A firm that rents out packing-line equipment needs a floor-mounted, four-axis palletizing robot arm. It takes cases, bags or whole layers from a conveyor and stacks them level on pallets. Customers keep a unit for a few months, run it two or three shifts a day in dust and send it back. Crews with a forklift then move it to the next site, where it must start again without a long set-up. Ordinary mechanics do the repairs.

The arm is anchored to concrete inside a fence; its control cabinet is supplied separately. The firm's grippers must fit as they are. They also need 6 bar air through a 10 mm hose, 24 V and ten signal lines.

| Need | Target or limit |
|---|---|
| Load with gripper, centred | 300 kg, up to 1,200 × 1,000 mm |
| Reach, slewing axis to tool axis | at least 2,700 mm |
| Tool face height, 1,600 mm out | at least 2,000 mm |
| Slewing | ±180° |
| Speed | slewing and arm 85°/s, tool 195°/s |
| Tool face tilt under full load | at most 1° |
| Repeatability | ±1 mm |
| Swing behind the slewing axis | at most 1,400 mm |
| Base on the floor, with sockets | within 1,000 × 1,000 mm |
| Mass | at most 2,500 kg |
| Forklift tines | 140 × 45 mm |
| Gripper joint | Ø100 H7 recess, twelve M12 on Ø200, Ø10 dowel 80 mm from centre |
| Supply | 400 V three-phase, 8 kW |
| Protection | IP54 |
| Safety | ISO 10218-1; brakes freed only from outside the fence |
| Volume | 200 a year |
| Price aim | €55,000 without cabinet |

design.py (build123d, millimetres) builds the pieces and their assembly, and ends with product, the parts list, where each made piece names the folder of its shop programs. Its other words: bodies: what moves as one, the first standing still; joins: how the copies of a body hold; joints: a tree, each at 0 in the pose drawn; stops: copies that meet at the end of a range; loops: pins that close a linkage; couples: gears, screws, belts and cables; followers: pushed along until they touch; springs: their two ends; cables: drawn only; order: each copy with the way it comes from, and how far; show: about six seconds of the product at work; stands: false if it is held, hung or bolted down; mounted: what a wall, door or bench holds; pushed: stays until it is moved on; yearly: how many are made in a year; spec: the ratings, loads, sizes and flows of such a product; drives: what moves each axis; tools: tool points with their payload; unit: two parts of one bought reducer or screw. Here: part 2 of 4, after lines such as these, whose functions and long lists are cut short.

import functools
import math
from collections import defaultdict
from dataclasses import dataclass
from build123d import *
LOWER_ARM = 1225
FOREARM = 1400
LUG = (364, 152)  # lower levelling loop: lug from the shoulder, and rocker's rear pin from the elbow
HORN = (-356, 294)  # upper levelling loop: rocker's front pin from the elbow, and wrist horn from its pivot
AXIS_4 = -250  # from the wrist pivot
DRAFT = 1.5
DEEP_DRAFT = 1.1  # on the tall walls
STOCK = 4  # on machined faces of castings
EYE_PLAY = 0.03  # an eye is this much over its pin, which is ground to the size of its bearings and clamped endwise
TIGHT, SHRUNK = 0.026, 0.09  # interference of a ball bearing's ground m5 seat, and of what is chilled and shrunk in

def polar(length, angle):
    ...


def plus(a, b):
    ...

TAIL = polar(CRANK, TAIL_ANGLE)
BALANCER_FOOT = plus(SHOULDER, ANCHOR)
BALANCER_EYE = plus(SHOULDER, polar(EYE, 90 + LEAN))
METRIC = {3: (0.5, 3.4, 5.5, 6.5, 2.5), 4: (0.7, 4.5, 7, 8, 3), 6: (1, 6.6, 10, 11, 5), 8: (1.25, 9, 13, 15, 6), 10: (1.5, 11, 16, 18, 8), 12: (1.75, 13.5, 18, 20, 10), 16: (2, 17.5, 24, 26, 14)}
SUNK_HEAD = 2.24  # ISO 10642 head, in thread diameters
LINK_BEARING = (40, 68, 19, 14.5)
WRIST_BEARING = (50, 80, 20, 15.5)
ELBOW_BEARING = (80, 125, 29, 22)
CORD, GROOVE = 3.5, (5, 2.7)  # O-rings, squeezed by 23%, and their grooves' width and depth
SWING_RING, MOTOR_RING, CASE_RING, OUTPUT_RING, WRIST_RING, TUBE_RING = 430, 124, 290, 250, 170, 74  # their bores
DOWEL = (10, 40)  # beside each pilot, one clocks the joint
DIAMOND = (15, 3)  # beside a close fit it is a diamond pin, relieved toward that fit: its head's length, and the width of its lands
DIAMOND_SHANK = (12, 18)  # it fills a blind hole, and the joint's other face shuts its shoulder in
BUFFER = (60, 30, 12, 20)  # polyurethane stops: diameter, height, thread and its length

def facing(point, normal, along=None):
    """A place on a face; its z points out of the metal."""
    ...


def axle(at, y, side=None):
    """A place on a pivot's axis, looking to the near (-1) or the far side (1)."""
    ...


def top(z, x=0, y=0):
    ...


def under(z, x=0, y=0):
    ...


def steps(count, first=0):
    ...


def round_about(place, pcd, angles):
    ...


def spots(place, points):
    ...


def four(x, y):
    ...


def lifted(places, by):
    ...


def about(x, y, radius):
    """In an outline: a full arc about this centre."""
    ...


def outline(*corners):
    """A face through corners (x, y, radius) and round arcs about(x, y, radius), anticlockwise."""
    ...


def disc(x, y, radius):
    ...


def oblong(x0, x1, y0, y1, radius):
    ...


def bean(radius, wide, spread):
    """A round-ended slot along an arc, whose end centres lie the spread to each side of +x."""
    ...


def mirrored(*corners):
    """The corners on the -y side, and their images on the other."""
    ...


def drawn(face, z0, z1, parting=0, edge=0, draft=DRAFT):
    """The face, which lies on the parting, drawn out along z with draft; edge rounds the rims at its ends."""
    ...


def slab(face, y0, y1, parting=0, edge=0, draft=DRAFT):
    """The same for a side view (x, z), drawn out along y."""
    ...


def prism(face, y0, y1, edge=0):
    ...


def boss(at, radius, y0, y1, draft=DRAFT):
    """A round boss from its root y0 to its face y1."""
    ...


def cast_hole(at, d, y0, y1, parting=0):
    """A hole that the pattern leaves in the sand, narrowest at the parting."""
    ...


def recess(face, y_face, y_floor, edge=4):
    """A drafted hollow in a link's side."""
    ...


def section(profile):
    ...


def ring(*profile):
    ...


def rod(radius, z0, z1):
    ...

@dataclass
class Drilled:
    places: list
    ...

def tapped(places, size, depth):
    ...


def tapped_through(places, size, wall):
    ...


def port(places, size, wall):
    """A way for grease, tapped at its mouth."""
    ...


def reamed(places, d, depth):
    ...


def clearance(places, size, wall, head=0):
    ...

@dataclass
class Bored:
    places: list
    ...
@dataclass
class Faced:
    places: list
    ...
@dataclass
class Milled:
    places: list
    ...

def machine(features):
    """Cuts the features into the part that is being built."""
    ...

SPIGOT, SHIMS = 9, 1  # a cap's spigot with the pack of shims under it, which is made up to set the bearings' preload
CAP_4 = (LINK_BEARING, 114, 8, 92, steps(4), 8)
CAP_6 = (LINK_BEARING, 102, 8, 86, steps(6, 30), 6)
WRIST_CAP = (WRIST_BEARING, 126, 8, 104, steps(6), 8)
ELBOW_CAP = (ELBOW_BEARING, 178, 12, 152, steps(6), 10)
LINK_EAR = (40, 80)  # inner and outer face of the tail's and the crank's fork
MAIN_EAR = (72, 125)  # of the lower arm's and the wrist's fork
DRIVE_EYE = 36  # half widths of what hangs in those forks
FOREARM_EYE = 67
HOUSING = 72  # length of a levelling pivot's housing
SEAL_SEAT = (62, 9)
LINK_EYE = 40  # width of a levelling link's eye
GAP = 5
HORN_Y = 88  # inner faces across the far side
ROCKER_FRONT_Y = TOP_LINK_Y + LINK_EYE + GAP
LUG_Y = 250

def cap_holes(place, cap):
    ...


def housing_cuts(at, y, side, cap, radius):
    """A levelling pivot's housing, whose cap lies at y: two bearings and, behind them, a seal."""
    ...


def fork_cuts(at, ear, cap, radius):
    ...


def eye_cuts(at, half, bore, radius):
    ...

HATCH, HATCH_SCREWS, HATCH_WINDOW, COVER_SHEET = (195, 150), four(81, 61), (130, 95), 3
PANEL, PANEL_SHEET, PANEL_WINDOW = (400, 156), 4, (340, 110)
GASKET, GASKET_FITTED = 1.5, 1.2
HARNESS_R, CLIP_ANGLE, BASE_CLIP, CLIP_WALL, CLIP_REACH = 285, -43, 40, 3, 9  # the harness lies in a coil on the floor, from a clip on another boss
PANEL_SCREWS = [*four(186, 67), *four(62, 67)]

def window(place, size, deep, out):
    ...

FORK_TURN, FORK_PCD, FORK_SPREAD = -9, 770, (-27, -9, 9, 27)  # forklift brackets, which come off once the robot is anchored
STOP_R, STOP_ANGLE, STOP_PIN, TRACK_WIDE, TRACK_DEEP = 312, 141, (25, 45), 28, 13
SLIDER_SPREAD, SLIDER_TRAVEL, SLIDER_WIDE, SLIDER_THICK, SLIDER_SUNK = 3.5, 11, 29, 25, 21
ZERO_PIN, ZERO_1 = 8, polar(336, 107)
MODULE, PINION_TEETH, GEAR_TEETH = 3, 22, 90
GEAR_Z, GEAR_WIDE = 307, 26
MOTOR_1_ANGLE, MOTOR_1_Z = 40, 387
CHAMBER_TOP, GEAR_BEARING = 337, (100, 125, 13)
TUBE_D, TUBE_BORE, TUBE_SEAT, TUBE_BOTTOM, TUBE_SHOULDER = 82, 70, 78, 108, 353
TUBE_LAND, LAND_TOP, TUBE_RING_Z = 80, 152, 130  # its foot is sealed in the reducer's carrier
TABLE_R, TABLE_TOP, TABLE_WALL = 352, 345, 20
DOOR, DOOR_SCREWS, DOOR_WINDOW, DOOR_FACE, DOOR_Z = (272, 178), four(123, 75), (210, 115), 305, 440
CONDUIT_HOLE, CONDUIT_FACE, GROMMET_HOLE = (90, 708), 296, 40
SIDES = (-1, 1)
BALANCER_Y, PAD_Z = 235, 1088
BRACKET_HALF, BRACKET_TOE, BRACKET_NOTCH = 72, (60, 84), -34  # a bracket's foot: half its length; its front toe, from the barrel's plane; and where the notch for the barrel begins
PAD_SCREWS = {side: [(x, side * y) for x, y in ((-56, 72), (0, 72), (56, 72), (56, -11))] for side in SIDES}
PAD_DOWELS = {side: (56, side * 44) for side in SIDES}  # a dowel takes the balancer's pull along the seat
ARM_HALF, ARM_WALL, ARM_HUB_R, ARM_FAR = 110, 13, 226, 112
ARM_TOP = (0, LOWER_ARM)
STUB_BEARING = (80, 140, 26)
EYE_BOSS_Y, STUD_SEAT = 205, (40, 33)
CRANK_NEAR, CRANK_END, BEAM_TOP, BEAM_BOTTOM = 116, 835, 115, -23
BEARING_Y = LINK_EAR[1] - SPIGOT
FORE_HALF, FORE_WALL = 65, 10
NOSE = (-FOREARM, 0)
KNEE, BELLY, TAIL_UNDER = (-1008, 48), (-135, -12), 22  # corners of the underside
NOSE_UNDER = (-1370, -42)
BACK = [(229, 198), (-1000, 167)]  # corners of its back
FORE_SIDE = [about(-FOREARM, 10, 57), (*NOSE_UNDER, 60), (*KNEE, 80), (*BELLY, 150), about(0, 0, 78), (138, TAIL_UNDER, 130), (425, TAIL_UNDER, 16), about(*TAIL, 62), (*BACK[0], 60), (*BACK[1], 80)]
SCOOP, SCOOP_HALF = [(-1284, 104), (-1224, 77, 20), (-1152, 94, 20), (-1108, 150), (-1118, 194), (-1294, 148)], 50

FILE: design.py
FORE_INSIDE = [(-1335, -16, 12), (-1009, 65, 90), (-130, 5, 100), about(0, 0, 64), (130, 39, 130), (385, 39, 12), (385, 122, 12), (227, 186, 50), (-999, 155, 70), (-1107, 127, 20), (-1145, 83, 30), (-1226, 64, 30), (-1272, 83, 20), (-1335, 67, 12)]
LID_SCREWS = {"short": [(47, 0), (0, 32), (-47, 0), (0, -32)], "long": [(72, 0), (0, 32), (-72, 0), (0, -32)]}
LID_LONG, LID_WIDE, LID_SINK = {"short": 120, "long": 170}, 84, 4


def beneath(a, b, x):
    """A place on the forearm's underside, between two of its corners."""
    slope = (b[1] - a[1]) / (b[0] - a[0])
    return facing((x, 0, a[1] + slope * (x - a[0])), (slope, 0, -1), (1, 0, slope)) * Pos(0, 0, -LID_SINK)


LIDS = {"short": [beneath(KNEE, BELLY, -830), beneath(KNEE, BELLY, -430), beneath((0, TAIL_UNDER), (1, TAIL_UNDER), 300)], "long": [beneath(NOSE_UNDER, KNEE, -1190)]}
NOSE_HOLE = beneath(NOSE_UNDER, KNEE, -1310) * top(LID_SINK)
BACK_SLOPE = (BACK[0][1] - BACK[1][1]) / (BACK[0][0] - BACK[1][0])
BACK_SCREWS = [Pos(x, 0, BACK[0][1] + BACK_SLOPE * (x - BACK[0][0])) * facing((0, 0, 0), (-BACK_SLOPE, 0, 1), (1, 0, BACK_SLOPE)) * Rot(-side * DRAFT, 0, 0) * Pos(0, side * 45) for x in (-115, 54) for side in SIDES]  # they blank the holes for a valve block
FOREARM_CUTS = [
    *eye_cuts(NOSE, FOREARM_EYE, WRIST_BEARING[0], 42),
    Faced([axle((0, 0), -FOREARM_EYE), axle((0, 0), FOREARM_EYE)], 64),
    Bored([axle((0, 0), -FOREARM_EYE)], ELBOW_BEARING[0] + EYE_PLAY, 2 * FOREARM_EYE + 1, ELBOW_BEARING[0] - 2 * STOCK),
    *fork_cuts(TAIL, LINK_EAR, CAP_4, 59),
    *[Milled(LIDS[k], LID_LONG[k] + 2, LID_WIDE + 2, LID_WIDE / 2, LID_SINK + 1) for k in LIDS],
    *[tapped_through([p for lid in LIDS[k] for p in spots(lid, LID_SCREWS[k])], 6, 13) for k in LIDS],
    tapped_through(BACK_SCREWS, 6, 13),
]


@functools.cache
def forearm_skin():
    with BuildPart() as skin:
        add(slab(outline(*FORE_SIDE), -FORE_HALF, FORE_HALF, edge=10))
        for side in (-1, 1):
            add([boss(NOSE, 40, side * 50, side * (FOREARM_EYE + STOCK)), boss((0, 0), 60, side * 50, side * (FOREARM_EYE + STOCK)), boss(TAIL, 58.5, side * 50, side * (LINK_EAR[1] + STOCK))])
    return skin.part


@functools.cache
def forearm_room():
    with BuildPart() as room:
        add(prism(outline(*FORE_INSIDE), FORE_WALL - FORE_HALF, FORE_HALF - FORE_WALL, 8))
        for side in (-1, 1):
            add(boss((0, 0), 66, side * 60, side * 30, 8), mode=Mode.SUBTRACT)
        add([prism(disc(0, 0, ELBOW_BEARING[0] / 2 - STOCK), -110, 110), prism(disc(*NOSE, WRIST_BEARING[0] / 2 - STOCK), -110, 110), prism(disc(*TAIL, LINK_BEARING[1] / 2 - STOCK), -120, 120)])
        add(prism(outline((385, -70), (600, -70), (600, 160), (428, 160), (424, 50, 60)), -LINK_EAR[0], LINK_EAR[0], 5))  # fork for the drive link
        for k in LIDS:
            add([window(lid, (LID_LONG[k] - 46, 44), 24, 50) for lid in LIDS[k]])
        add(NOSE_HOLE * rod(GROMMET_HOLE / 2, -28, 46))  # the wrist's cables leave here
    return room.part


@functools.cache
def forearm_scoop():
    return prism(outline(*SCOOP), -SCOOP_HALF, SCOOP_HALF, 8)


def make_forearm():
    with BuildPart() as arm:
        add(forearm_skin())
        add([forearm_room(), forearm_scoop()], mode=Mode.SUBTRACT)
        machine(FOREARM_CUTS)
    return arm.part


# ---------------------------------------------------------------- links and rocker
LIFT_BOSS = (85, 899)
DRIVE_SIDE = [about(0, 0, 60), (250, 322, 150), (253, 925, 150), about(*ARM_TOP, 60), (36, 1048, 150), about(*LIFT_BOSS, 58), (113, 790, 110), (110, 335, 120)]
DRIVE_FIELD = [(66, 36, 14), (231, 329, 131), (234, 920, 131), (70, 1188, 14), (-1, 1146, 14), (55, 1052, 169), (55, 895, 30), (132, 800, 129), (129, 330, 139), (-6, 76, 14)]
DRIVE_CUTS = [*eye_cuts((0, 0), DRIVE_EYE, LINK_BEARING[0], 44), *eye_cuts(ARM_TOP, DRIVE_EYE, LINK_BEARING[0], 44)]


@functools.cache
def drive_link_casting():
    side, field = outline(*DRIVE_SIDE), outline(*DRIVE_FIELD)
    with BuildPart() as link:
        add(slab(side, -33, 33, edge=6))
        add([recess(field, -33, -7), recess(field, 33, 7)], mode=Mode.SUBTRACT)
        add([boss(LIFT_BOSS, 51, 0, -34), boss(LIFT_BOSS, 51, 0, 34)])
        for at in ((0, 0), ARM_TOP):
            add([boss(at, 42, 0, -DRIVE_EYE - STOCK), boss(at, 42, 0, DRIVE_EYE + STOCK)])
            add(cast_hole(at, LINK_BEARING[0], -DRIVE_EYE - STOCK, DRIVE_EYE + STOCK), mode=Mode.SUBTRACT)
        add(cast_hole(LIFT_BOSS, 50, -34, 34), mode=Mode.SUBTRACT)  # for a sling
    return link.part


def make_drive_link():
    with BuildPart() as link:
        add(drive_link_casting())
        machine(DRIVE_CUTS)
    return link.part


EYE_R = 48
SLIM_SIDE = [about(0, 0, EYE_R), (46, 52, 50), (125, 305, 300), (125, 985, 300), (60, LOWER_ARM - 48, 50), about(*ARM_TOP, EYE_R), (-5, LOWER_ARM - 58, 25), (68, 955, 250), (68, 315, 250), (-6, 58, 25)]
TOP_SIDE = [about(0, 0, EYE_R), (-70, 26, 80), (70 - FOREARM, 26, 80), about(*NOSE, EYE_R), (70 - FOREARM, -26, 80), (-70, -26, 80)]
SLIM_HALF, TOP_HALF = 16, 18  # half the thickness of their bars
TOP_FIELD = [(-72, 15, 10), (72 - FOREARM, 15, 10), (72 - FOREARM, -15, 10), (-72, -15, 10)]
SLIM_CUTS = [*eye_cuts((0, 0), LINK_EYE / 2, LINK_BEARING[0], 43), *eye_cuts(ARM_TOP, LINK_EYE / 2, LINK_BEARING[0], 43)]
TOP_CUTS = [*eye_cuts((0, 0), LINK_EYE / 2, LINK_BEARING[0], 43), *eye_cuts(NOSE, LINK_EYE / 2, LINK_BEARING[0], 43)]


def levelling_casting(corners, bar, far_end, field=()):
    half = LINK_EYE / 2
    with BuildPart() as link:
        add(slab(outline(*corners), -bar, bar, edge=4))
        if field:
            add([recess(outline(*field), side * bar, side * 8, 3) for side in SIDES], mode=Mode.SUBTRACT)
        for at in ((0, 0), far_end):
            add([boss(at, 41, 0, -half - STOCK), boss(at, 41, 0, half + STOCK)])
            add(cast_hole(at, LINK_BEARING[0], -half - STOCK, half + STOCK), mode=Mode.SUBTRACT)
    return link.part


def make_slim_link():
    with BuildPart() as link:
        add(levelling_casting(SLIM_SIDE, SLIM_HALF, ARM_TOP))
        machine(SLIM_CUTS)
    return link.part


def make_top_link():
    with BuildPart() as link:
        add(levelling_casting(TOP_SIDE, TOP_HALF, NOSE, TOP_FIELD))
        machine(TOP_CUTS)
    return link.part


ROCKER_Y, ROCKER_HALF, ROCKER_HUB = 268, 20, (192, 288)  # middle plane, bars and hub
ROCKER_SIDE = [about(0, 0, 40), about(LUG[0] - 6, LUG[1] + 22, 44), about(HORN[0] + 14, HORN[1] + 10, 54)]
ROCKER_WINDOW = [(4, 12, 110), (310, 166, 14), (-334, 308, 14)]
ELBOW_SEAL, ROCKER_SEAL = (90, 110, 12), (90, 125, 12)
ROCKER_BEARING_Y, ROCKER_RIB = ROCKER_HUB[1] - SPIGOT, (114, 12)  # the hub's bearings stand back to back on a rib, to take the links' tilting moment
RIB_FAR = ROCKER_BEARING_Y - ELBOW_BEARING[2]
RIB_NEAR = RIB_FAR - ROCKER_RIB[1]
ROCKER_CUTS = [
    Faced([axle((0, 0), ROCKER_HUB[1]), axle((0, 0), ROCKER_HUB[0], -1)], 96, 40),
    Bored([axle((0, 0), ROCKER_HUB[1])], ELBOW_BEARING[1], ROCKER_HUB[1] - RIB_FAR, 104),
    Bored([axle((0, 0), RIB_FAR)], ROCKER_RIB[0], ROCKER_RIB[1] + 1, 104, fit=False, lead=0),
    Bored([axle((0, 0), ROCKER_HUB[0], -1)], ELBOW_BEARING[1], RIB_NEAR - ROCKER_HUB[0], 104),
    cap_holes(axle((0, 0), ROCKER_HUB[1]), ELBOW_CAP),
    *housing_cuts(HORN, ROCKER_FRONT_Y + HOUSING, 1, CAP_6, 57),
    *housing_cuts(LUG, LUG_Y, -1, CAP_4, 62),
]


@functools.cache
def rocker_casting():
    half = ROCKER_HALF - 4
    hubs = [((0, 0), 92, *ROCKER_HUB, 118), (HORN, 55, ROCKER_FRONT_Y, ROCKER_FRONT_Y + HOUSING, SEAL_SEAT[0]), (LUG, 60, LUG_Y, LUG_Y + HOUSING, SEAL_SEAT[0])]
    with BuildPart() as rocker:
        add(slab(outline(*ROCKER_SIDE), ROCKER_Y - half, ROCKER_Y + half, ROCKER_Y, 5))
        for side in (-1, 1):
            add(slab(outline(*ROCKER_WINDOW), *sorted((ROCKER_Y, ROCKER_Y + side * half)), ROCKER_Y + side * half, draft=3), mode=Mode.SUBTRACT)
        for at, radius, y0, y1, bore in hubs:
            add([boss(at, radius, ROCKER_Y, y0 - STOCK), boss(at, radius + (ROCKER_Y - y0 - y1 + ROCKER_Y) * math.tan(math.radians(DRAFT)), ROCKER_Y, y1 + STOCK)])
            add(cast_hole(at, bore, y0 - STOCK, y1 + STOCK, ROCKER_Y), mode=Mode.SUBTRACT)
    return rocker.part


def make_rocker():
    with BuildPart() as rocker:
        add(rocker_casting())
        machine(ROCKER_CUTS)
    return rocker.part


# ---------------------------------------------------------------- wrist
WRIST_HALF, WRIST_WALL, WRIST_BOTTOM, WRIST_TOP, WRIST_FLOOR, WRIST_PARTING = 122, 12, -82, 45, -25, 108
WRIST_SEAT, WRIST_PLATE, WRIST_CASE_R, WRIST_PCD = -46, 16, 111, 204
WRIST_ANGLES = steps(12, 15)
WRIST_SIDE = [(-380, WRIST_BOTTOM - 6, 8), (-112, WRIST_BOTTOM - 6), about(0, 0, 71), (-66, WRIST_TOP + 2, 20), (-380, WRIST_TOP + 2, 8)]
WRIST_INSIDE = mirrored((-363, -52, 50), (-333, WRIST_WALL - WRIST_HALF, 12), (-125, WRIST_WALL - WRIST_HALF, 30), (-84, -MAIN_EAR[0], 10), (130, -MAIN_EAR[0]))
HORN_R = 59
HORN_BACK, HORN_TOE = 135, -210  # the horn's far face, and the end of its foot, which sweeps into the side wall and stands on the floor
HORN_SIDE = [about(0, 0, 68), about(*HORN, HORN_R - 5), (-176, 131, 50), (-164, 66, 40), (HORN_TOE, 24, 20), (HORN_TOE, WRIST_FLOOR - 6, 5)]
HORN_RELIEF = [about(0, 0, 82), (-35, -150, 20), (130, -60, 20), (100, 120, 20)]  # the far cap lies in it
WRIST_HEEL = [(-205, -130), (-62, -130), (-62, -92), (-165, -40, 12), (-205, -40, 8)]  # the underside rises behind the reducer's seat, and comes down to a corner under the far ear
HORN_FIELD = [(-60, 114, 12), (-268, 277, 12), (-309, 228, 12), (-88, 90, 12)]
STRIP_X, STRIP_SCREWS = -326, [(0, 3), (0, -36)]
WRIST_SLOT = (-188, -15)
UNION_THREAD, UNION_LONG = 20, 26  # bulkhead unions of the gripper's air line, and sockets of its electric line
WRIST_UNION, WRIST_TOOL_SOCKET = axle((-311, 20), WRIST_HALF), axle((-270, 12), WRIST_HALF)
WRIST_CUTS = [
    Milled([under(WRIST_BOTTOM, -200)], 390, 270, 10, 7, free=True),
    Bored([under(WRIST_BOTTOM, AXIS_4)], 2 * WRIST_CASE_R, WRIST_SEAT - WRIST_BOTTOM, 166),
    tapped_through(round_about(under(WRIST_SEAT, AXIS_4), WRIST_PCD, WRIST_ANGLES), 8, WRIST_FLOOR - WRIST_SEAT),
    *fork_cuts((0, 0), MAIN_EAR, WRIST_CAP, 68),
    *housing_cuts(HORN, HORN_Y, -1, CAP_6, HORN_R + 2),
    Milled([axle(WRIST_SLOT, -108)], 168, 56, 27.5, 15),
    tapped_through(spots(axle((STRIP_X, 0), -WRIST_HALF), STRIP_SCREWS), 6, 12),
    Drilled([WRIST_UNION, WRIST_TOOL_SOCKET], UNION_THREAD + 0.5, WRIST_WALL + 1),
]


@functools.cache
def wrist_skin():
    with BuildPart() as skin:
        add(slab(outline(*WRIST_SIDE), -WRIST_HALF, WRIST_HALF, WRIST_PARTING, 0, DEEP_DRAFT))
        add(slab(outline(*HORN_SIDE), HORN_Y + 2, HORN_BACK, WRIST_PARTING, 4) - recess(outline(*HORN_RELIEF), HORN_BACK, WRIST_HALF - 1, 8))
        add([boss(HORN, HORN_R, WRIST_PARTING, HORN_Y - STOCK), boss(HORN, HORN_R - 1, WRIST_PARTING, HORN_Y + HOUSING + STOCK)])
        add(recess(outline(*HORN_FIELD), HORN_Y + 2, HORN_Y + 8), mode=Mode.SUBTRACT)
        for side in (-1, 1):
            add(boss((0, 0), 64, side * 100, side * (MAIN_EAR[1] + STOCK)))
        add(cast_hole(HORN, SEAL_SEAT[0], HORN_Y - STOCK, HORN_Y + HOUSING + STOCK, WRIST_PARTING), mode=Mode.SUBTRACT)
    return skin.part


@functools.cache
def wrist_room():
    with BuildPart() as room:
        add(Pos(0, 0, WRIST_FLOOR) * Solid.extrude(outline(*WRIST_INSIDE), (0, 0, WRIST_TOP - WRIST_FLOOR + 60)))
        add(prism(outline(*HORN_SIDE), HORN_Y + 2, 130), mode=Mode.SUBTRACT)
        add(prism(outline((-88, -130), (130, -130), (130, 105), (-88, 105)), -MAIN_EAR[0], MAIN_EAR[0]))
        add(drawn(oblong(-124, -60, -66, 66, 24), -130, 0, draft=0))  # the leads come up here, clear of the forearm's nose
        add(prism(outline(*WRIST_HEEL), -MAIN_EAR[0], 130) - Pos(AXIS_4, 0) * rod(WRIST_CASE_R + 9, -140, 0))
        add(Pos(AXIS_4, 0) * ring((0, -130), (WRIST_CASE_R - STOCK, -130), (WRIST_CASE_R - STOCK, WRIST_SEAT - STOCK), (86, WRIST_SEAT - STOCK), (86, 0), (0, 0)))
        add(prism(disc(0, 0, WRIST_BEARING[1] / 2 - STOCK), -160, 160))
        add(drawn(outline((-420, 130), (-420, -130), (-338, -130), (-384, -44), (-384, 44), (-338, 130)), -130, 105, draft=0))  # bevels the nose
    return room.part


def make_wrist_frame():
    with BuildPart() as frame:
        add(wrist_skin())
        add(wrist_room(), mode=Mode.SUBTRACT)
        machine(WRIST_CUTS)
    return frame.part


# ---------------------------------------------------------------- balancer's bracket
CLEVIS, CLEVIS_EAR, BRACKET_FOOT, BRACKET_GRIP = 27, 22, 22, 11
CLEVIS_OUT = CLEVIS / 2 + CLEVIS_EAR
PIN_HEIGHT = BALANCER_FOOT[1] - PAD_Z
KEEPER_DROP = 38


def bracket_cuts(side):
    return [
        Milled([under(-PIN_HEIGHT, 0, side * 23)], 170, 140, 10, 8, free=True),
        Milled([under(BRACKET_FOOT + 1 - PIN_HEIGHT, BRACKET_NOTCH - 26)], 52, 2 * BRACKET_TOE[0], 10.5, BRACKET_FOOT + 2),  # the barrel swings down into this notch
        clearance(spots(top(BRACKET_FOOT + 1 - PIN_HEIGHT), PAD_SCREWS[side]), 10, BRACKET_FOOT + 1, BRACKET_FOOT + 1 - BRACKET_GRIP),
        reamed([top(BRACKET_FOOT + 1 - PIN_HEIGHT, *PAD_DOWELS[side])], DOWEL[0], BRACKET_FOOT + 2),
        Milled([top(BRACKET_FOOT - 3 - PIN_HEIGHT)], 100, CLEVIS, 10.5, 89),
        Bored([axle((0, 0), side * CLEVIS_OUT)], 30, 2 * CLEVIS_OUT + 1),
        tapped([axle((0, -KEEPER_DROP), side * CLEVIS_OUT)], 10, 14),
    ]


@functools.cache
def bracket_casting(side):
    """Its foot is as long before the pin as behind it."""
    with BuildPart() as bracket:
        add(slab(oblong(-BRACKET_HALF, BRACKET_HALF, -PIN_HEIGHT - 5, BRACKET_FOOT - PIN_HEIGHT, 4), *sorted((side * BRACKET_TOE[1], -side * (CLEVIS_OUT + 2))), draft=DEEP_DRAFT))
        add(slab(outline((-33, -62), (33, -62), about(0, 0, 31)), -CLEVIS_OUT, CLEVIS_OUT, edge=3))
    return bracket.part


def bracket_for(side):
    with BuildPart() as bracket:
        add(bracket_casting(side))
        machine(bracket_cuts(side))
    return bracket.part


def make_balancer_bracket():
    return bracket_for(-1)


def make_far_balancer_bracket():
    return bracket_for(1)


# ---------------------------------------------------------------- turned pieces: half sections (r, z, chamfer)
SLIP = 0.03  # off the radius of a pilot
NIP = 0.5  # a pin ends this far short of what its washer clamps
WASHER = 8
DOME, DOME_INSIDE = 18, 11  # of a closed cap
FLAT_CAP = 16  # the four-screw caps are plain discs, with their screws let in


def turned(profile, features=()):
    with BuildPart() as part:
        revolve(section(profile), Axis.Z)
        machine(features)
    return part.part


def cap_section(cap, hollow, dome):
    """The hollow leaves room for the bearing's cage; an open cap has a relief for it, under its seal."""
    spigot, rim, flange, relief = cap[0][1] / 2 - SLIP, cap[1] / 2, cap[2], 0 if dome else 2
    body = [(hollow + relief, SHIMS - SPIGOT, 0.5), (spigot, SHIMS - SPIGOT, 1), (spigot, 0), (rim, 0, 0.5), (rim, flange, 1)]
    if dome == rim:
        return [*body[:-1], (rim, FLAT_CAP, 1), (0, FLAT_CAP), (0, DOME_INSIDE), (hollow, DOME_INSIDE)]
    return [*body, (dome, flange), (dome, DOME, 2), (0, DOME), (0, DOME_INSIDE), (hollow, DOME_INSIDE)] if dome else [*body, (hollow, flange, 1), (hollow, -2), (hollow + relief, -2)]


def cap_cuts(cap):
    return [clearance(round_about(top(cap[2]), cap[3], cap[4]), cap[5], cap[2])]


def sleeve(inside, outside, length):
    return [(inside / 2 + SLIP, 0, 0.5), (outside / 2, 0, 1), (outside / 2, length, 1), (inside / 2 + SLIP, length, 0.5)]


def sunk_washer(d):
    return [(6.75, 0), (d / 2, 0, 0.5), (d / 2, WASHER, 1), (6 * SUNK_HEAD, WASHER), (6.75, WASHER + 6.75 - 6 * SUNK_HEAD)]


def headed_pin(d, head, grip):
    return [(0, NIP - grip), (d / 2, NIP - grip, 1), (d / 2, 0), (head / 2, 0, 0.5), (head / 2, 6, 1), (0, 6)]


CAP_4_SECTION, CAP_6_SECTION, WRIST_CAP_SECTION, ELBOW_CAP_SECTION = cap_section(CAP_4, 31, CAP_4[1] / 2), cap_section(CAP_6, 31, 34), cap_section(WRIST_CAP, 36.5, 41), cap_section(ELBOW_CAP, ELBOW_SEAL[1] / 2, 0)
CAP_4_CUTS = [clearance(round_about(top(FLAT_CAP), *CAP_4[3:5]), CAP_4[5], FLAT_CAP, FLAT_CAP - CAP_4[2])]
CAP_NIPPLE = top(DOME, -20)
WRIST_CAP_CUTS = [*cap_cuts(WRIST_CAP), tapped_through([CAP_NIPPLE], 6, DOME - DOME_INSIDE)]
MAIN_BEARING_Y = MAIN_EAR[1] - SPIGOT
LINK_SPACER = sleeve(40, 50, BEARING_Y - LINK_BEARING[2] - DRIVE_EYE)
WRIST_SPACER = sleeve(50, 60, MAIN_BEARING_Y - WRIST_BEARING[2] - FOREARM_EYE)
ELBOW_SPACER = sleeve(80, 100, MAIN_BEARING_Y - ELBOW_BEARING[2] - FOREARM_EYE)
ROCKER_SLEEVE = sleeve(80, ROCKER_SEAL[0], RIB_NEAR - ELBOW_BEARING[2] - MAIN_BEARING_Y)
PIN_WASHER, WRIST_WASHER, LINK_PLATE = sunk_washer(46), sunk_washer(58), sunk_washer(78)
FORK_PIN, FORK_PIN_CUTS = headed_pin(40, 48, 2 * BEARING_Y), [tapped([under(NIP - 2 * BEARING_Y)], 12, 26)]
WRIST_PIN, WRIST_PIN_CUTS = headed_pin(50, 58, 2 * MAIN_BEARING_Y), [tapped([under(NIP - 2 * MAIN_BEARING_Y)], 12, 26)]
COLLAR = GAP + SEAL_SEAT[1]
LEVEL_PIN_END = GAP + HOUSING - SPIGOT - NIP
LEVEL_PIN = [(0, NIP - LINK_EYE), (20, NIP - LINK_EYE, 1), (20, 0), (24, 0, 1), (24, COLLAR, 1), (20, COLLAR), (20, LEVEL_PIN_END, 1), (0, LEVEL_PIN_END)]
LEVEL_PIN_CUTS = [tapped([under(NIP - LINK_EYE), top(LEVEL_PIN_END)], 12, 26)]
ELBOW_END = NIP - MAIN_BEARING_Y - ROCKER_BEARING_Y
ELBOW_HEAD, ELBOW_BORE = SPIGOT + ELBOW_CAP[2], 40  # the near seal runs on the head
ELBOW_SHAFT = [(0, ELBOW_END), (40, ELBOW_END, 1), (40, 0), (45, 0, 0.5), (45, ELBOW_HEAD, 1.5), (ELBOW_BORE / 2, ELBOW_HEAD, 2), (ELBOW_BORE / 2, -144), (0, -144)]
END_SCREWS = (52, steps(3))
ELBOW_SHAFT_CUTS = [tapped(round_about(under(ELBOW_END), *END_SCREWS), 8, 18), Milled([facing((-8, 0, -MAIN_BEARING_Y), (-1, 0, 0))], 30, 54, 14.5, 33)]  # the cables turn into the forearm here
END_PLATE = [(0, 0), (45, 0, 0.5), (45, WASHER, 1), (0, WASHER)]
END_PLATE_CUTS = [Drilled(round_about(top(WASHER), *END_SCREWS), 9, WASHER + 1, sunk=8 * SUNK_HEAD)]
STUB_SEAT = (STUB_BEARING[0] + TIGHT) / 2
STUB = [(25, -58, 1), (40, -58, 1), (40, 0), (47, 0, 0.5), (47, CRANK_NEAR - ARM_FAR, 0.5), (STUB_SEAT, CRANK_NEAR - ARM_FAR), (STUB_SEAT, 30, 1), (25, 30, 1)]
BALL_WIDE = 22
STUD_NECK = BALANCER_Y - EYE_BOSS_Y - BALL_WIDE / 2
EYE_STUD = [(6.75, -STUD_SEAT[1]), (20, -STUD_SEAT[1], 1), (20, STUD_NECK, 1), (15, STUD_NECK), (15, STUD_NECK + BALL_WIDE - NIP, 1), (6.75, STUD_NECK + BALL_WIDE - NIP)]
CLEVIS_PIN = [(0, -2 * CLEVIS_OUT), (15 - SLIP, -2 * CLEVIS_OUT, 1), (15 - SLIP, 0, 1), (0, 0)]
CLEVIS_PIN_CUTS = [tapped([top(0)], 10, 18)]
TUBE_GROOVE = [(TUBE_LAND / 2 + 0.1 - GROOVE[1], TUBE_RING_Z + k * GROOVE[0] / 2) for k in (-1, 1)]
CABLE_TUBE = [(TUBE_BORE / 2, TUBE_BOTTOM), (TUBE_LAND / 2, TUBE_BOTTOM, 1), (TUBE_LAND / 2, TUBE_GROOVE[0][1]), *TUBE_GROOVE, (TUBE_LAND / 2, TUBE_GROOVE[1][1]), (TUBE_LAND / 2, LAND_TOP), (TUBE_D / 2, LAND_TOP),
              (TUBE_D / 2, TUBE_SHOULDER), (TUBE_SEAT / 2, TUBE_SHOULDER), (TUBE_SEAT / 2, MOTOR_1_Z, 1), (TUBE_BORE / 2, MOTOR_1_Z)]
# tool flange in the pattern of heavy palletizers, which isn't one of ISO 9409-1: 100 H7 recess, twelve M12 on 200, dowel hole 10 H7 at 80
FLANGE_R, FLANGE_THICK, FLANGE_Z, FLANGE_PILOT = 118, 22, -118, 90
FLANGE_SCREWS = (136, [g + a for g in steps(3, 60) for a in (-18, 0, 18)])
FLANGE_CLOCK = 120
FLANGE_DOWEL, ZERO_4 = polar(FLANGE_SCREWS[0] / 2, FLANGE_CLOCK), polar(WRIST_PCD / 2, 90)
TOOL_FLANGE = [(0, 8 - FLANGE_THICK), (50, 8 - FLANGE_THICK), (50, -FLANGE_THICK, 1), (FLANGE_R, -FLANGE_THICK, 2), (FLANGE_R, 0, 2), (FLANGE_PILOT / 2, 0, 0.5), (FLANGE_PILOT / 2, -4), (0, -4)]
TOOL_FLANGE_CUTS = [clearance(round_about(under(-FLANGE_THICK), *FLANGE_SCREWS), 10, FLANGE_THICK, 11), tapped_through(round_about(under(-FLANGE_THICK), 200, steps(12, 15)), 12, FLANGE_THICK),
                    reamed(round_about(under(-FLANGE_THICK), 160, [0]), 10, 12), reamed([under(-FLANGE_THICK, *FLANGE_DOWEL)], DOWEL[0], FLANGE_THICK + 1), reamed([under(-FLANGE_THICK, *ZERO_4)], ZERO_PIN, FLANGE_THICK + 1)]
WRIST_SEAL = (35, 52, 7)
WRIST_MOTOR_PILOT, WRIST_MOTOR_PCD = 110, 145  # 130 servo frame
DISC_BOSS, DISC_RECESS = (84, 10), (WRIST_RING / 2 + CORD, GROOVE[1] - WRIST_PLATE)  # the boss keeps the motor's screws out of the grease; the recess takes the O-ring
MOTOR_DISC = [(WRIST_SEAL[1] / 2, DISC_RECESS[1], 1), DISC_RECESS, (DISC_RECESS[0], -WRIST_PLATE), (WRIST_CASE_R - SLIP, -WRIST_PLATE, 0.5), (WRIST_CASE_R - SLIP, 0, 1), (DISC_BOSS[0], 0), (*DISC_BOSS, 1),
              (WRIST_MOTOR_PILOT / 2 + SLIP, DISC_BOSS[1], 1), (WRIST_MOTOR_PILOT / 2 + SLIP, DISC_BOSS[1] - 5), (WRIST_SEAL[1] / 2, DISC_BOSS[1] - 5, 1)]
DISC_PORTS = round_about(top(DISC_BOSS[1]), 150, [270, 90])

MOTOR_DISC_CUTS = [clearance(round_about(top(0), WRIST_PCD, WRIST_ANGLES), 8, WRIST_PLATE), tapped(round_about(top(DISC_BOSS[1]), WRIST_MOTOR_PCD, steps(4, 45)), 8, 15),
                   port(DISC_PORTS[:1], 6, DISC_BOSS[1] - DISC_RECESS[1]), port(DISC_PORTS[1:], 8, DISC_BOSS[1] - DISC_RECESS[1])]
# balancer, along its axis from the lower pin; a sealed nitrogen cartridge fills the barrel
BARREL_R, BARREL_BORE, BARREL_START, BARREL_END, BARREL_FLOOR, GLAND_DEEP = 65, 59, 63, 650, 15, 44
GLAND_SCREWS = [Rot(0, 0, a) * facing((BARREL_R, 0, BARREL_END - 13), (1, 0, 0)) for a in steps(4, 25)]
ROD_END_REACH, ROD_THREAD = 62, 30
BALANCER_LONG = math.dist(BALANCER_FOOT, BALANCER_EYE)
CARTRIDGE_NOSE, FILL_VALVE, STROKE = 50, (0, 38), (-12, 328)  # its pilot in the gland, its valve in the floor, and its stroke from the pose
# The gland is screwed into the barrel, and its thread takes the cartridge's pull; the four radial screws only lock it
GLAND_THREAD, GLAND_PITCH, GLAND_LAND, GLAND_RELIEF = 120, 2, 22, 5
GLAND_SEAT, THREAD_R, GLAND_TOP = GLAND_THREAD / 2 + 0.3, GLAND_THREAD / 2, BARREL_END + 12
LAND_END, THREAD_START, THREAD_END = BARREL_END - GLAND_LAND, BARREL_END - GLAND_LAND - GLAND_RELIEF, BARREL_END - GLAND_DEEP - 3 * GLAND_PITCH
BARREL_MOUTH = [(GLAND_SEAT, BARREL_END, 0.5), (GLAND_SEAT, LAND_END - 2), (THREAD_R, LAND_END - 2.3), (THREAD_R, THREAD_END), (BARREL_BORE, THREAD_END)]
GLAND_GROOVE = [(THREAD_R, THREAD_START), (THREAD_R - 1.5, THREAD_START), (THREAD_R - 1.5, LAND_END)]
GLAND = [(CARTRIDGE_NOSE / 2 + 0.05, BARREL_END - GLAND_DEEP, 1), (THREAD_R, BARREL_END - GLAND_DEEP, 1.5), *GLAND_GROOVE, (GLAND_SEAT - 0.05, LAND_END), (GLAND_SEAT - 0.05, BARREL_END),
         (BARREL_R, BARREL_END, 0.5), (BARREL_R, GLAND_TOP, 2), (CARTRIDGE_NOSE / 2 + 0.05, GLAND_TOP, 1)]
BARREL_CUTS = [clearance(GLAND_SCREWS, 8, 7)]
GLAND_CUTS = [tapped(lifted(GLAND_SCREWS, GLAND_SEAT - BARREL_R), 8, 18), Drilled(round_about(top(GLAND_TOP), 90, steps(2, 70)), 8, 8)]  # and two holes for a pin spanner


def make_four_screw_cap():
    return turned(CAP_4_SECTION, CAP_4_CUTS)


def make_six_screw_cap():
    return turned(CAP_6_SECTION, cap_cuts(CAP_6))


def make_wrist_cap():
    return turned(WRIST_CAP_SECTION, WRIST_CAP_CUTS)


def make_elbow_cap():
    return turned(ELBOW_CAP_SECTION, cap_cuts(ELBOW_CAP))


def make_link_spacer():
    return turned(LINK_SPACER)


def make_wrist_spacer():
    return turned(WRIST_SPACER)


def make_elbow_spacer():
    return turned(ELBOW_SPACER)


def make_rocker_sleeve():
    return turned(ROCKER_SLEEVE)


def make_pin_washer():
    return turned(PIN_WASHER)


def make_wrist_washer():
    return turned(WRIST_WASHER)


def make_link_plate():
    return turned(LINK_PLATE)


def make_fork_pin():
    return turned(FORK_PIN, FORK_PIN_CUTS)


def make_wrist_pin():
    return turned(WRIST_PIN, WRIST_PIN_CUTS)


def make_levelling_pin():
    return turned(LEVEL_PIN, LEVEL_PIN_CUTS)


def make_elbow_shaft():
    return turned(ELBOW_SHAFT, ELBOW_SHAFT_CUTS)


def make_elbow_end_plate():
    return turned(END_PLATE, END_PLATE_CUTS)


def make_crank_stub():
    return turned(STUB)


def make_eye_stud():
    return turned(EYE_STUD)


def make_clevis_pin():
    return turned(CLEVIS_PIN, CLEVIS_PIN_CUTS)


def make_cable_tube():
    return turned(CABLE_TUBE)


def make_tool_flange():
    return turned(TOOL_FLANGE, TOOL_FLANGE_CUTS)


def make_wrist_motor_disc():
    return turned(MOTOR_DISC, MOTOR_DISC_CUTS)


def make_barrel_gland():
    return turned(GLAND, GLAND_CUTS)


def make_barrel():
    return turned([(BARREL_BORE, BARREL_START), (BARREL_R, BARREL_START), (BARREL_R, BARREL_END), *BARREL_MOUTH], BARREL_CUTS)


# ---------------------------------------------------------------- gears of axis 1
BACKLASH = 0.12
KEY, WRIST_KEY = (10, 8, 50, 20.8), (6, 6, 40, 13.8)  # DIN 6885 on shafts of 35 and 22: width, height, length, and the hub's keyway from the axis
PINION_WIDE, PINION_LONG = 28, 76
PINION = [(17.5, 0, 0.5), (MODULE * (PINION_TEETH + 2) / 2, 0), (MODULE * (PINION_TEETH + 2) / 2, PINION_WIDE), (27.5, PINION_WIDE), (27.5, PINION_LONG, 1), (17.5, PINION_LONG, 0.5)]
GEAR_SCREWS, INPUT_FLANGE, GEAR_SEAT = (140, steps(6)), 85, (GEAR_BEARING[0] + TIGHT) / 2
CENTRE_GEAR = [(43, 3, 0.5), (INPUT_FLANGE + SLIP, 3), (INPUT_FLANGE + SLIP, 0, 0.5), (MODULE * (GEAR_TEETH + 2) / 2, 0), (MODULE * (GEAR_TEETH + 2) / 2, GEAR_WIDE), (54, GEAR_WIDE), (54, 31), (GEAR_SEAT, 31), (GEAR_SEAT, 44, 1), (43, 44, 0.5)]
CENTRE_GEAR_CUTS = [clearance(round_about(top(GEAR_WIDE), *GEAR_SCREWS), 8, GEAR_WIDE - 3, 9)]


def tooth_gap(teeth):
    """The gap after the tooth that lies on +x: involute flanks of 20 degrees."""
    pitch = MODULE * teeth / 2
    base, root, tip = pitch * math.cos(math.radians(20)), pitch - 1.25 * MODULE, pitch + MODULE + 0.5
    involute = lambda r: math.tan(a := math.acos(min(base / r, 1))) - a
    half = lambda r: math.degrees((math.pi * MODULE / 2 + BACKLASH) / (2 * pitch) - involute(pitch) + involute(r))
    start = max(base, root + 0.3 * MODULE)
    flanks = [[Vector(*polar(r, 180 / teeth + side * half(r))) for r in (start + (tip - start) * k / 5 for k in range(6))] for side in (-1, 1)]
    feet = [Vector(*polar(root, 180 / teeth + side * half(start))) for side in (-1, 1)]
    return Face(Wire([*[Edge.make_spline(f) for f in flanks], Edge.make_line(flanks[0][-1], flanks[1][-1]), Edge.make_line(*feet), *[Edge.make_line(f[0], p) for f, p in zip(flanks, feet)]]))


def make_pinion():
    with BuildPart() as pinion:
        revolve(section(PINION), Axis.Z)
        with PolarLocations(0, PINION_TEETH):
            add(Solid.extrude(tooth_gap(PINION_TEETH), (0, 0, PINION_WIDE)), mode=Mode.SUBTRACT)
        Box(KEY[3], KEY[0], PINION_LONG, align=(Align.MIN, Align.CENTER, Align.MIN), mode=Mode.SUBTRACT)
    return pinion.part


def make_centre_gear():
    with BuildPart() as gear:
        revolve(section(CENTRE_GEAR), Axis.Z)
        with PolarLocations(0, GEAR_TEETH):
            add(Solid.extrude(tooth_gap(GEAR_TEETH), (0, 0, GEAR_WIDE)), mode=Mode.SUBTRACT)
        machine(CENTRE_GEAR_CUTS)
    return gear.part


# ---------------------------------------------------------------- pieces cut from sheet: outline, holes (x, y, d), windows, thickness
def centred(length, width, corner, x=0, y=0):
    return oblong(x - length / 2, x + length / 2, y - width / 2, y + width / 2, corner)


def holes(points, d):
    return [(*p, d) for p in points]


SOCKETS, SOCKET_SCREWS, SOCKET_WINDOW = [(-140, 0), (-76, 0)], four(16, 51.5), (35, 82)  # 16B housings
TOOL_SOCKET = (12, -32)
PANEL_UNION, EARTH_STUD = (-24, -32), (-24, 12)
BOARD_PLUGS = {"supply": (4, -30), "encoders": (22, 30), "drives": (-39, 35)}
BOARD, BOARD_AT, BOARD_SCREWS, STANDOFF = (124, 84, 1.6), (90, 0), four(57, 37), 10
CELL_AT, CELL_RIVETS = (42, 5), [(-6, -23.25), (6, 23.25)]  # holder of an AA lithium cell
PANEL_TAPS = {4: [plus(s, p) for s in SOCKETS for p in SOCKET_SCREWS], 3: [plus(BOARD_AT, p) for p in BOARD_SCREWS]}
FORK_PLATE, POCKET_X, POCKET_Y = 20, 486, 108
POCKET_WIDE, POCKET_HIGH, POCKET_LONG, POCKET_WALL, POCKET_LAND = 176, 66, 76, 8, 6  # a box of four plates; its sides stand proud of the roof by the land, for the weld
FORK_SCREWS = [polar(FORK_PCD / 2, a) for a in FORK_SPREAD]
LUG_BORE, LUG_THICK = 34, 25
STRIP_TOP, STRIP_THICK, POST_CLIP = 232, 6, (0, 130)
SHEETS = {
    "hatch": (centred(*HATCH, 10), holes(HATCH_SCREWS, 6.6), [], COVER_SHEET),
    "door": (centred(*DOOR, 10), holes(DOOR_SCREWS, 6.6), [], COVER_SHEET),
    **{k: (centred(LID_LONG[k], LID_WIDE, LID_WIDE / 2 - 1), holes(LID_SCREWS[k], 6.6), [], COVER_SHEET) for k in LIDS},
    "panel": (centred(*PANEL, 10), holes([*PANEL_SCREWS, EARTH_STUD], 6.6) + holes([PANEL_UNION, TOOL_SOCKET], UNION_THREAD + 0.5), [centred(*SOCKET_WINDOW, 2, *s) for s in SOCKETS], PANEL_SHEET),
    "hatch gasket": (centred(*HATCH, 10), holes(HATCH_SCREWS, 6.6), [centred(*HATCH_WINDOW, 18)], GASKET),
    "panel gasket": (centred(*PANEL, 10), holes(PANEL_SCREWS, 6.6), [centred(*PANEL_WINDOW, 18)], GASKET),
    "fork": ((outline(*mirrored((280, -200), (488, -200, 3))) - disc(0, 0, TABLE_R + 5)).face(), [], [], FORK_PLATE),
    "pocket plate": (centred(POCKET_WIDE - 2 * POCKET_WALL, POCKET_LONG, 0), [], [], POCKET_WALL),
    "pocket side": (centred(POCKET_LONG, POCKET_HIGH + POCKET_LAND, 0), [], [], POCKET_WALL),
    "slider": (bean(STOP_R, SLIDER_WIDE, SLIDER_SPREAD), [], [], SLIDER_THICK),
    "keeper": (outline(about(0, 0, 22), (-24, -51, 5), (24, -51, 5)), holes([(0, 0), (0, -KEEPER_DROP)], 11), [], 6),
    "strip": (outline((-10, -50, 3), (10, -50, 3), about(0, STRIP_TOP - 8, 8)), holes(STRIP_SCREWS, 6.6), [], STRIP_THICK),
    "lug": (outline(about(0, 0, 36), (40, BARREL_START), (-40, BARREL_START)), [], [], LUG_THICK),
    "floor": (disc(0, 0, BARREL_BORE), holes([FILL_VALVE], 15), [], BARREL_FLOOR),
}
PANEL_CUTS = [tapped_through(spots(top(PANEL_SHEET), points), size, PANEL_SHEET) for size, points in PANEL_TAPS.items()]
LUG_CUTS = [Bored([top(LUG_THICK)], LUG_BORE, LUG_THICK + 0.5, 30)]
FORK_CUTS = [clearance(spots(top(FORK_PLATE), FORK_SCREWS), 16, FORK_PLATE)]
STRIP_CUTS = [tapped_through([top(STRIP_THICK, *POST_CLIP)], 6, STRIP_THICK)]


def cut_sheet(kind, features=()):
    face, rounds, windows, thickness = SHEETS[kind]
    with BuildPart() as sheet:
        extrude(face, thickness, dir=(0, 0, 1))
        for x, y, d in rounds:
            with Locations((x, y)):
                Hole(d / 2)
        for opening in windows:
            extrude(opening, thickness, dir=(0, 0, 1), mode=Mode.SUBTRACT)
        machine(features)
    return sheet.part


def make_hatch():
    return cut_sheet("hatch")


def make_turntable_cover():
    return cut_sheet("door")


def make_short_lid():
    return cut_sheet("short")


def make_long_lid():
    return cut_sheet("long")


def make_connector_panel():
    return cut_sheet("panel", PANEL_CUTS)


def make_hatch_gasket():
    return cut_sheet("hatch gasket")


def make_panel_gasket():
    return cut_sheet("panel gasket")


def make_forklift_plate():
    return cut_sheet("fork", FORK_CUTS)


def make_stop_slider():
    return cut_sheet("slider")


def make_keeper():
    return cut_sheet("keeper")


def make_cable_post():
    return cut_sheet("strip", STRIP_CUTS)


def make_barrel_lug():
    return cut_sheet("lug", LUG_CUTS)


def make_barrel_floor():
    return cut_sheet("floor")


def make_pocket_plate():
    return cut_sheet("pocket plate")


def make_pocket_side():
    return cut_sheet("pocket side")


def make_brake_board():
    with BuildPart() as board:
        with BuildSketch():
            Rectangle(*BOARD[:2])
            with Locations(*BOARD_SCREWS):
                Circle(1.6, mode=Mode.SUBTRACT)
            with Locations(CELL_AT), Locations(*CELL_RIVETS):
                Circle(1.3, mode=Mode.SUBTRACT)
        extrude(amount=BOARD[2])
    return board.part


# ---------------------------------------------------------------- bought: fasteners, bearings, seals, cable fittings
POWER, WRIST_POWER, SIGNAL, HOSE, CONDUIT, BUNDLE = 14, 10, 7, 10, 30, 22  # diameters
OVERSIZE = 0.8  # on a grommet's radius
SHIM_PACKS = {"Link": (62, 68, SHIMS), "Wrist": (73, 80, SHIMS), "Elbow": (113, 125, SHIMS), "Rocker": (80, 90, ROCKER_RIB[1])}  # they bear on one ring only, and clear the cage
TERMINAL_MOUTH = facing((19, 0, 2.8), (1, 0, 0))
HARNESS = {  # each line, and its place in the bundle that rises through axis 1
    **{line: (d, polar((BASE_CLIP - d) / 2, angle)) for line, d, angle in (
        ("power 1", POWER, 10), ("signal 3", SIGNAL, 52), ("power 3", POWER, 94), ("signal 1", SIGNAL, 136), ("power 4", WRIST_POWER, 169),
        ("tool", SIGNAL, 202), ("air", HOSE, 235), ("power 2", POWER, 286), ("signal 2", SIGNAL, 328))},
    "signal 4": (SIGNAL, (0, 0)),
}
FANNED = 1.5  # the lines spread by this much into the grommet at the top


@functools.cache
def make_screw(d, length, sunk=False):
    head, key = METRIC[d][2] / 2, METRIC[d][4] * (0.8 if sunk else 1)
    shank = [(0, -length), (d / 2, -length, 0.6 if d > 4 else 0.3)]
    crown = 0 if sunk else d
    with BuildPart() as screw:
        revolve(section(shank + ([(d / 2, d * (1 - SUNK_HEAD) / 2), (d * SUNK_HEAD / 2, 0), (0, 0)] if sunk else [(d / 2, 0), (head, 0), (head, d, d / 10), (0, d)])), Axis.Z)
        with BuildSketch(Plane.XY.offset(crown)):
            RegularPolygon(key / 2, 6, major_radius=False)
        extrude(amount=-0.4 * d, mode=Mode.SUBTRACT)
    return screw.part


def make_dowel(d, length):
    return turned([(0, 0), (d / 2, 0, d / 10), (d / 2, length, d / 10), (0, length)])


def make_diamond_pin():
    """The lands of its head look along y."""
    (head, land), r, seat, shank = DIAMOND, DOWEL[0] / 2, (DIAMOND_SHANK[0] + TIGHT) / 2, DIAMOND_SHANK[1]
    with BuildPart() as pin:
        revolve(section([(0, -shank), (seat, -shank, 0.5), (seat, 0), (r - 0.01, 0), (r - 0.01, head, 1), (0, head)]), Axis.Z)
        with BuildSketch():
            Circle(r + 1)
            Polygon((0.7 * r, 0), (land / 2, r), (-land / 2, r), (-0.7 * r, 0), (-land / 2, -r), (land / 2, -r), align=None, mode=Mode.SUBTRACT)
        extrude(amount=head, mode=Mode.SUBTRACT)
    return pin.part


def make_washer():
    return turned([(8.5, 0), (15, 0), (15, 3), (8.5, 3)])


def make_port_plug():
    with BuildPart() as plug:
        revolve(section([(0, -10), (4, -10, 0.6), (4, 0), (0, 0)]), Axis.Z)
        with BuildSketch():
            RegularPolygon(2, 6, major_radius=False)
        extrude(amount=-3.9, mode=Mode.SUBTRACT)
    return plug.part


def hexagon_on(profile, flats, z, high):
    with BuildPart() as part:
        revolve(section(profile), Axis.Z)
        with BuildSketch(Plane.XY.offset(z)):
            RegularPolygon(flats / 2, 6, major_radius=False)
        extrude(amount=high)
    return part.part


GREASE_NIPPLE_D = 6  # thread, major diameter
GREASE_NIPPLE_DEEP = 5.5  # length of the thread
GREASE_NIPPLE_AF = 7  # hexagon, across flats
GREASE_NIPPLE_BODY = 3  # height of the hexagon
GREASE_NIPPLE_ANGLE = 0  # the head's lean from the thread's axis
GREASE_NIPPLE_Z = 3  # height at which the head's axis leaves the thread's
GREASE_NIPPLE_OUT = 0  # along the head's axis to its foot
GREASE_NIPPLE_HEAD = 6.5  # diameter of the head's bead, which the coupler grips


def make_grease_nipple_nipple():
    lean = math.radians(GREASE_NIPPLE_ANGLE)
    along = (math.sin(lean), 0, math.cos(lean))
    with BuildPart() as nipple:
        Cylinder(GREASE_NIPPLE_D / 2, GREASE_NIPPLE_DEEP, align=(Align.CENTER, Align.CENTER, Align.MAX))
        chamfer(nipple.edges().group_by(Axis.Z)[0], 0.6)
        with BuildSketch():
            RegularPolygon(GREASE_NIPPLE_AF / 2, 6, major_radius=False, rotation=30)  # a flat faces +x
        extrude(amount=GREASE_NIPPLE_BODY)
        with BuildSketch(Plane(origin=(0, 0, GREASE_NIPPLE_Z), x_dir=(along[2], 0, -along[0]), z_dir=(0, -1, 0))):  # half the head
            f = GREASE_NIPPLE_OUT
            Polygon((0, 0), (3, 0), (3, f), (2.45, f + 1.4), (2.45, f + 2.8), (GREASE_NIPPLE_HEAD / 2, f + 3.8), (GREASE_NIPPLE_HEAD / 2, f + 4.9), (1.6, f + 7.5), (0, f + 7.5), align=None)
        revolve(axis=Axis((0, 0, GREASE_NIPPLE_Z), along))
        with Locations(Plane(origin=(0, 0, GREASE_NIPPLE_Z), x_dir=(along[2], 0, -along[0]), z_dir=along).offset(GREASE_NIPPLE_OUT + 7.5)):
            Cylinder(1, 1, mode=Mode.SUBTRACT)
            with Locations((0, 0, -0.9)):
                Sphere(0.9)  # the ball that closes it
        with Locations((0, 0, -GREASE_NIPPLE_DEEP)):
            Cylinder(1.25, GREASE_NIPPLE_DEEP + GREASE_NIPPLE_Z, align=(Align.CENTER, Align.CENTER, Align.MIN), mode=Mode.SUBTRACT)
    return nipple.part


def make_standoff():
    with BuildPart() as post:
        add(hexagon_on([(0, -PANEL_SHEET), (1.5, -PANEL_SHEET, 0.3), (1.5, 1), (0, 1)], 5.5, 0, STANDOFF))
        add(rod(1.5, STANDOFF - 7, STANDOFF), mode=Mode.SUBTRACT)
    return post.part


def make_panel_socket(coupling, high):
    r = UNION_THREAD / 2
    return hexagon_on([(0, -UNION_LONG), (r, -UNION_LONG, 0.6), (r, 0), (coupling / 2, 0), (coupling / 2, high, 1), (0, high)], 24, 0, 4)


def make_clip(d):
    """The screw stands at the origin, and the bundle runs along y."""
    out, reach = d / 2 + CLIP_WALL, d / 2 + CLIP_REACH
    with BuildPart() as clip:
        with BuildSketch(Plane.XZ):
            with Locations((-reach, out)):
                Circle(out)
            with Locations((-reach, 0)):
                Rectangle(reach + 7.5, 2, align=(Align.MIN, Align.MIN))
            with Locations((-reach, out)):
                Circle(d / 2, mode=Mode.SUBTRACT)
        extrude(amount=7.5, both=True)
        add(rod(3.2, 0, 2), mode=Mode.SUBTRACT)
    return clip.part


def make_nut(d, flats, high):
    with BuildPart() as nut:
        with BuildSketch():
            RegularPolygon(flats / 2, 6, major_radius=False)
            Circle(d / 2, mode=Mode.SUBTRACT)
        extrude(amount=high)
    return nut.part


def make_union():
    r = UNION_THREAD / 2
    with BuildPart() as union:
        add(hexagon_on([(0, -UNION_LONG), (r, -UNION_LONG, 0.6), (r, 0), (8.5, 0), (8.5, 16, 1), (0, 16)], 24, 0, 6))
        add(rod(5, -UNION_LONG, 16), mode=Mode.SUBTRACT)
    return union.part


def make_ring_terminal():
    with BuildPart() as terminal:
        with BuildSketch():
            Circle(6)
            Rectangle(13, 4.8, align=(Align.MIN, Align.CENTER))
            Circle(3.2, mode=Mode.SUBTRACT)
        extrude(amount=1)
        add(TERMINAL_MOUTH * ring((1.8, -7), (2.8, -7), (2.8, 0), (1.8, 0)))
    return terminal.part


def make_eye_bolt():
    with BuildPart() as bolt:
        revolve(section([(0, -27), (8, -27, 1.2), (8, 0), (17.5, 0), (17, 5.4), (4, 12), (0, 12)]), Axis.Z)
        with Locations(Location((0, 0, 30.5), (90, 0, 0))):
            Torus(24.5, 6.9)
    return bolt.part


def make_buffer():
    d, high, stud, long = BUFFER
    return turned([(0, -long), (stud / 2, -long, 1), (stud / 2, 0), (d / 2, 0), (d / 2, high, 1), (0, high)])


def make_key(size):
    with BuildPart() as key:
        with BuildSketch(Plane.YZ):
            SlotOverall(size[2], size[0], rotation=90)
        extrude(amount=size[1])
    return key.part


def raceway(bearing):
    """Radii of the outer ring's cone, at its back and at its face."""
    bore, outside, _, _ = bearing
    return outside / 2 - (outside - bore) * 0.18, outside / 2 - (outside - bore) * 0.06


def make_cup(bearing):
    back, face = raceway(bearing)
    return turned([(back, 0), (bearing[1] / 2, 0, 0.8), (bearing[1] / 2, bearing[3], 0.3), (face, bearing[3])])


def make_cone(bearing):
    """The inner ring with its caged rollers."""
    bore, outside, wide, cup = bearing
    back, face = raceway(bearing)
    rib, cage = bore / 2 + (outside - bore) * 0.17, 2
    return turned([(bore / 2, 0, 0.3), (rib, 0), (rib, cage), (back + (face - back) * cage / cup - 0.04, cage), (face - 0.04, cup), (face - 1, wide - cage), (rib + 2, wide - cage), (rib + 2, wide), (bore / 2, wide, 0.8)])


def make_ball_ring(bearing, outer):
    bore, outside, wide = bearing
    middle, ball = (bore + outside) / 4, (outside - bore) / 7
    seat, land = (outside / 2, middle + 0.6 * ball) if outer else (bore / 2, middle - 0.6 * ball)
    with BuildPart() as race:
        revolve(section([(seat, 0, 0.6), (land, 0), (land, wide), (seat, wide, 0.6)]), Axis.Z)
        with Locations((0, 0, wide / 2)):
            Torus(middle, ball + 0.04 * outer, mode=Mode.SUBTRACT if outer else Mode.ADD)  # the row of balls
    return race.part


def make_seal(shaft, outside, wide):
    r, out = shaft / 2, outside / 2
    return turned([(r + 1, 0), (out, 0, 0.5), (out, wide, 0.5), (out - 1.5, wide), (out - 1.5, 2), (r + 2.5, 2), (r + 2.5, wide - 1), (r, wide - 2), (r, wide - 3)])


def make_end_cover(outside, wide):
    out = outside / 2
    return turned([(0, -2), (out - 2, -2), (out - 2, -wide), (out, -wide, 0.5), (out, 0, 0.5), (0, 0)])


def make_shims(inside, outside, thick):
    return turned([(inside / 2 + 0.1, 0), (outside / 2 - 0.1, 0), (outside / 2 - 0.1, thick), (inside / 2 + 0.1, thick)])


def make_o_ring(bore):
    with BuildPart() as o_ring:
        Torus((bore + CORD) / 2, CORD / 2)
    return o_ring.part


def make_elbow_grommet():
    """It takes the conduit's end, grips the leads and lines the shaft's bore."""
    out, long = ELBOW_BORE / 2, 80
    return turned([(BUNDLE / 2, -long, 2), (out - 1, -long, 2), (out - 1, -20), (out + OVERSIZE, -18), (out + OVERSIZE, 0), (32, 0), (32, 6, 2), (22, 6), (22, 14, 2), (CONDUIT / 2, 14, 1), (CONDUIT / 2, -16), (BUNDLE / 2, -16)])


def make_tube_liner():
    bore, seat, rim, flare = 29, TUBE_BORE / 2 + TIGHT, TUBE_SEAT / 2, 8
    with BuildPart() as liner:
        revolve(section([(bore, -flare), (rim, -flare), (rim, 0), (seat, 0), (seat, 16, 1), (bore, 16, 2)]), Axis.Z)
        fillet(liner.edges().group_by(Axis.Z)[0].sort_by(SortBy.RADIUS)[0], flare)
    return liner.part


def make_grommet(bore):
    out = GROMMET_HOLE / 2 + OVERSIZE
    return turned([(bore / 2, -14, 1), (out, -14, 1), (out, 0), (out + 4, 0), (out + 4, 3, 1), (bore / 2, 3, 1)])


def make_harness_grommet():
    with BuildPart() as grommet:
        revolve(section([(0, -20), (TUBE_BORE / 2 + OVERSIZE, -20, 1), (TUBE_BORE / 2 + OVERSIZE, 0), (TUBE_SEAT / 2, 0), (TUBE_SEAT / 2, 3, 1), (0, 3)]), Axis.Z)
        for d, (x, y) in HARNESS.values():
            with Locations((FANNED * x, FANNED * y)):
                Hole(d / 2)
    return grommet.part


def make_bush(length):
    return turned([(15, 0), (17, 0, 0.5), (17, length, 0.5), (15, length)])


GAS_ROD, GAS_THREAD, GAS_BORE, GAS_PISTON = 30, 24, 50, (150, 176)
ROD_SHOULDER = BALANCER_LONG - ROD_END_REACH


def make_gas_spring_case():
    r, nose, rear, front = BARREL_BORE - 0.25, CARTRIDGE_NOSE / 2, BARREL_START + BARREL_FLOOR, BARREL_END - GLAND_DEEP
    low, high, guide = GAS_PISTON[0] + STROKE[0], GAS_PISTON[1] + STROKE[1], GAS_ROD / 2 + 0.04
    with BuildPart() as case:
        revolve(section([(0, rear), (r, rear, 2), (r, front, 2), (nose, front), (nose, BARREL_END + 11, 1), (guide, BARREL_END + 11), (guide, high), (GAS_BORE / 2, high), (GAS_BORE / 2, low), (0, low)]), Axis.Z)
        add(Pos(*FILL_VALVE) * rod(7, BARREL_START + 2, rear))
    return case.part


def make_gas_spring_rod():
    r, piston, end = GAS_ROD / 2, GAS_BORE / 2 - 0.04, ROD_SHOULDER + ROD_THREAD
    return turned([(0, GAS_PISTON[0]), (piston, GAS_PISTON[0], 1), (piston, GAS_PISTON[1], 1), (r, GAS_PISTON[1]), (r, ROD_SHOULDER, 1), (GAS_THREAD / 2, ROD_SHOULDER), (GAS_THREAD / 2, end, 1.5), (0, end)])
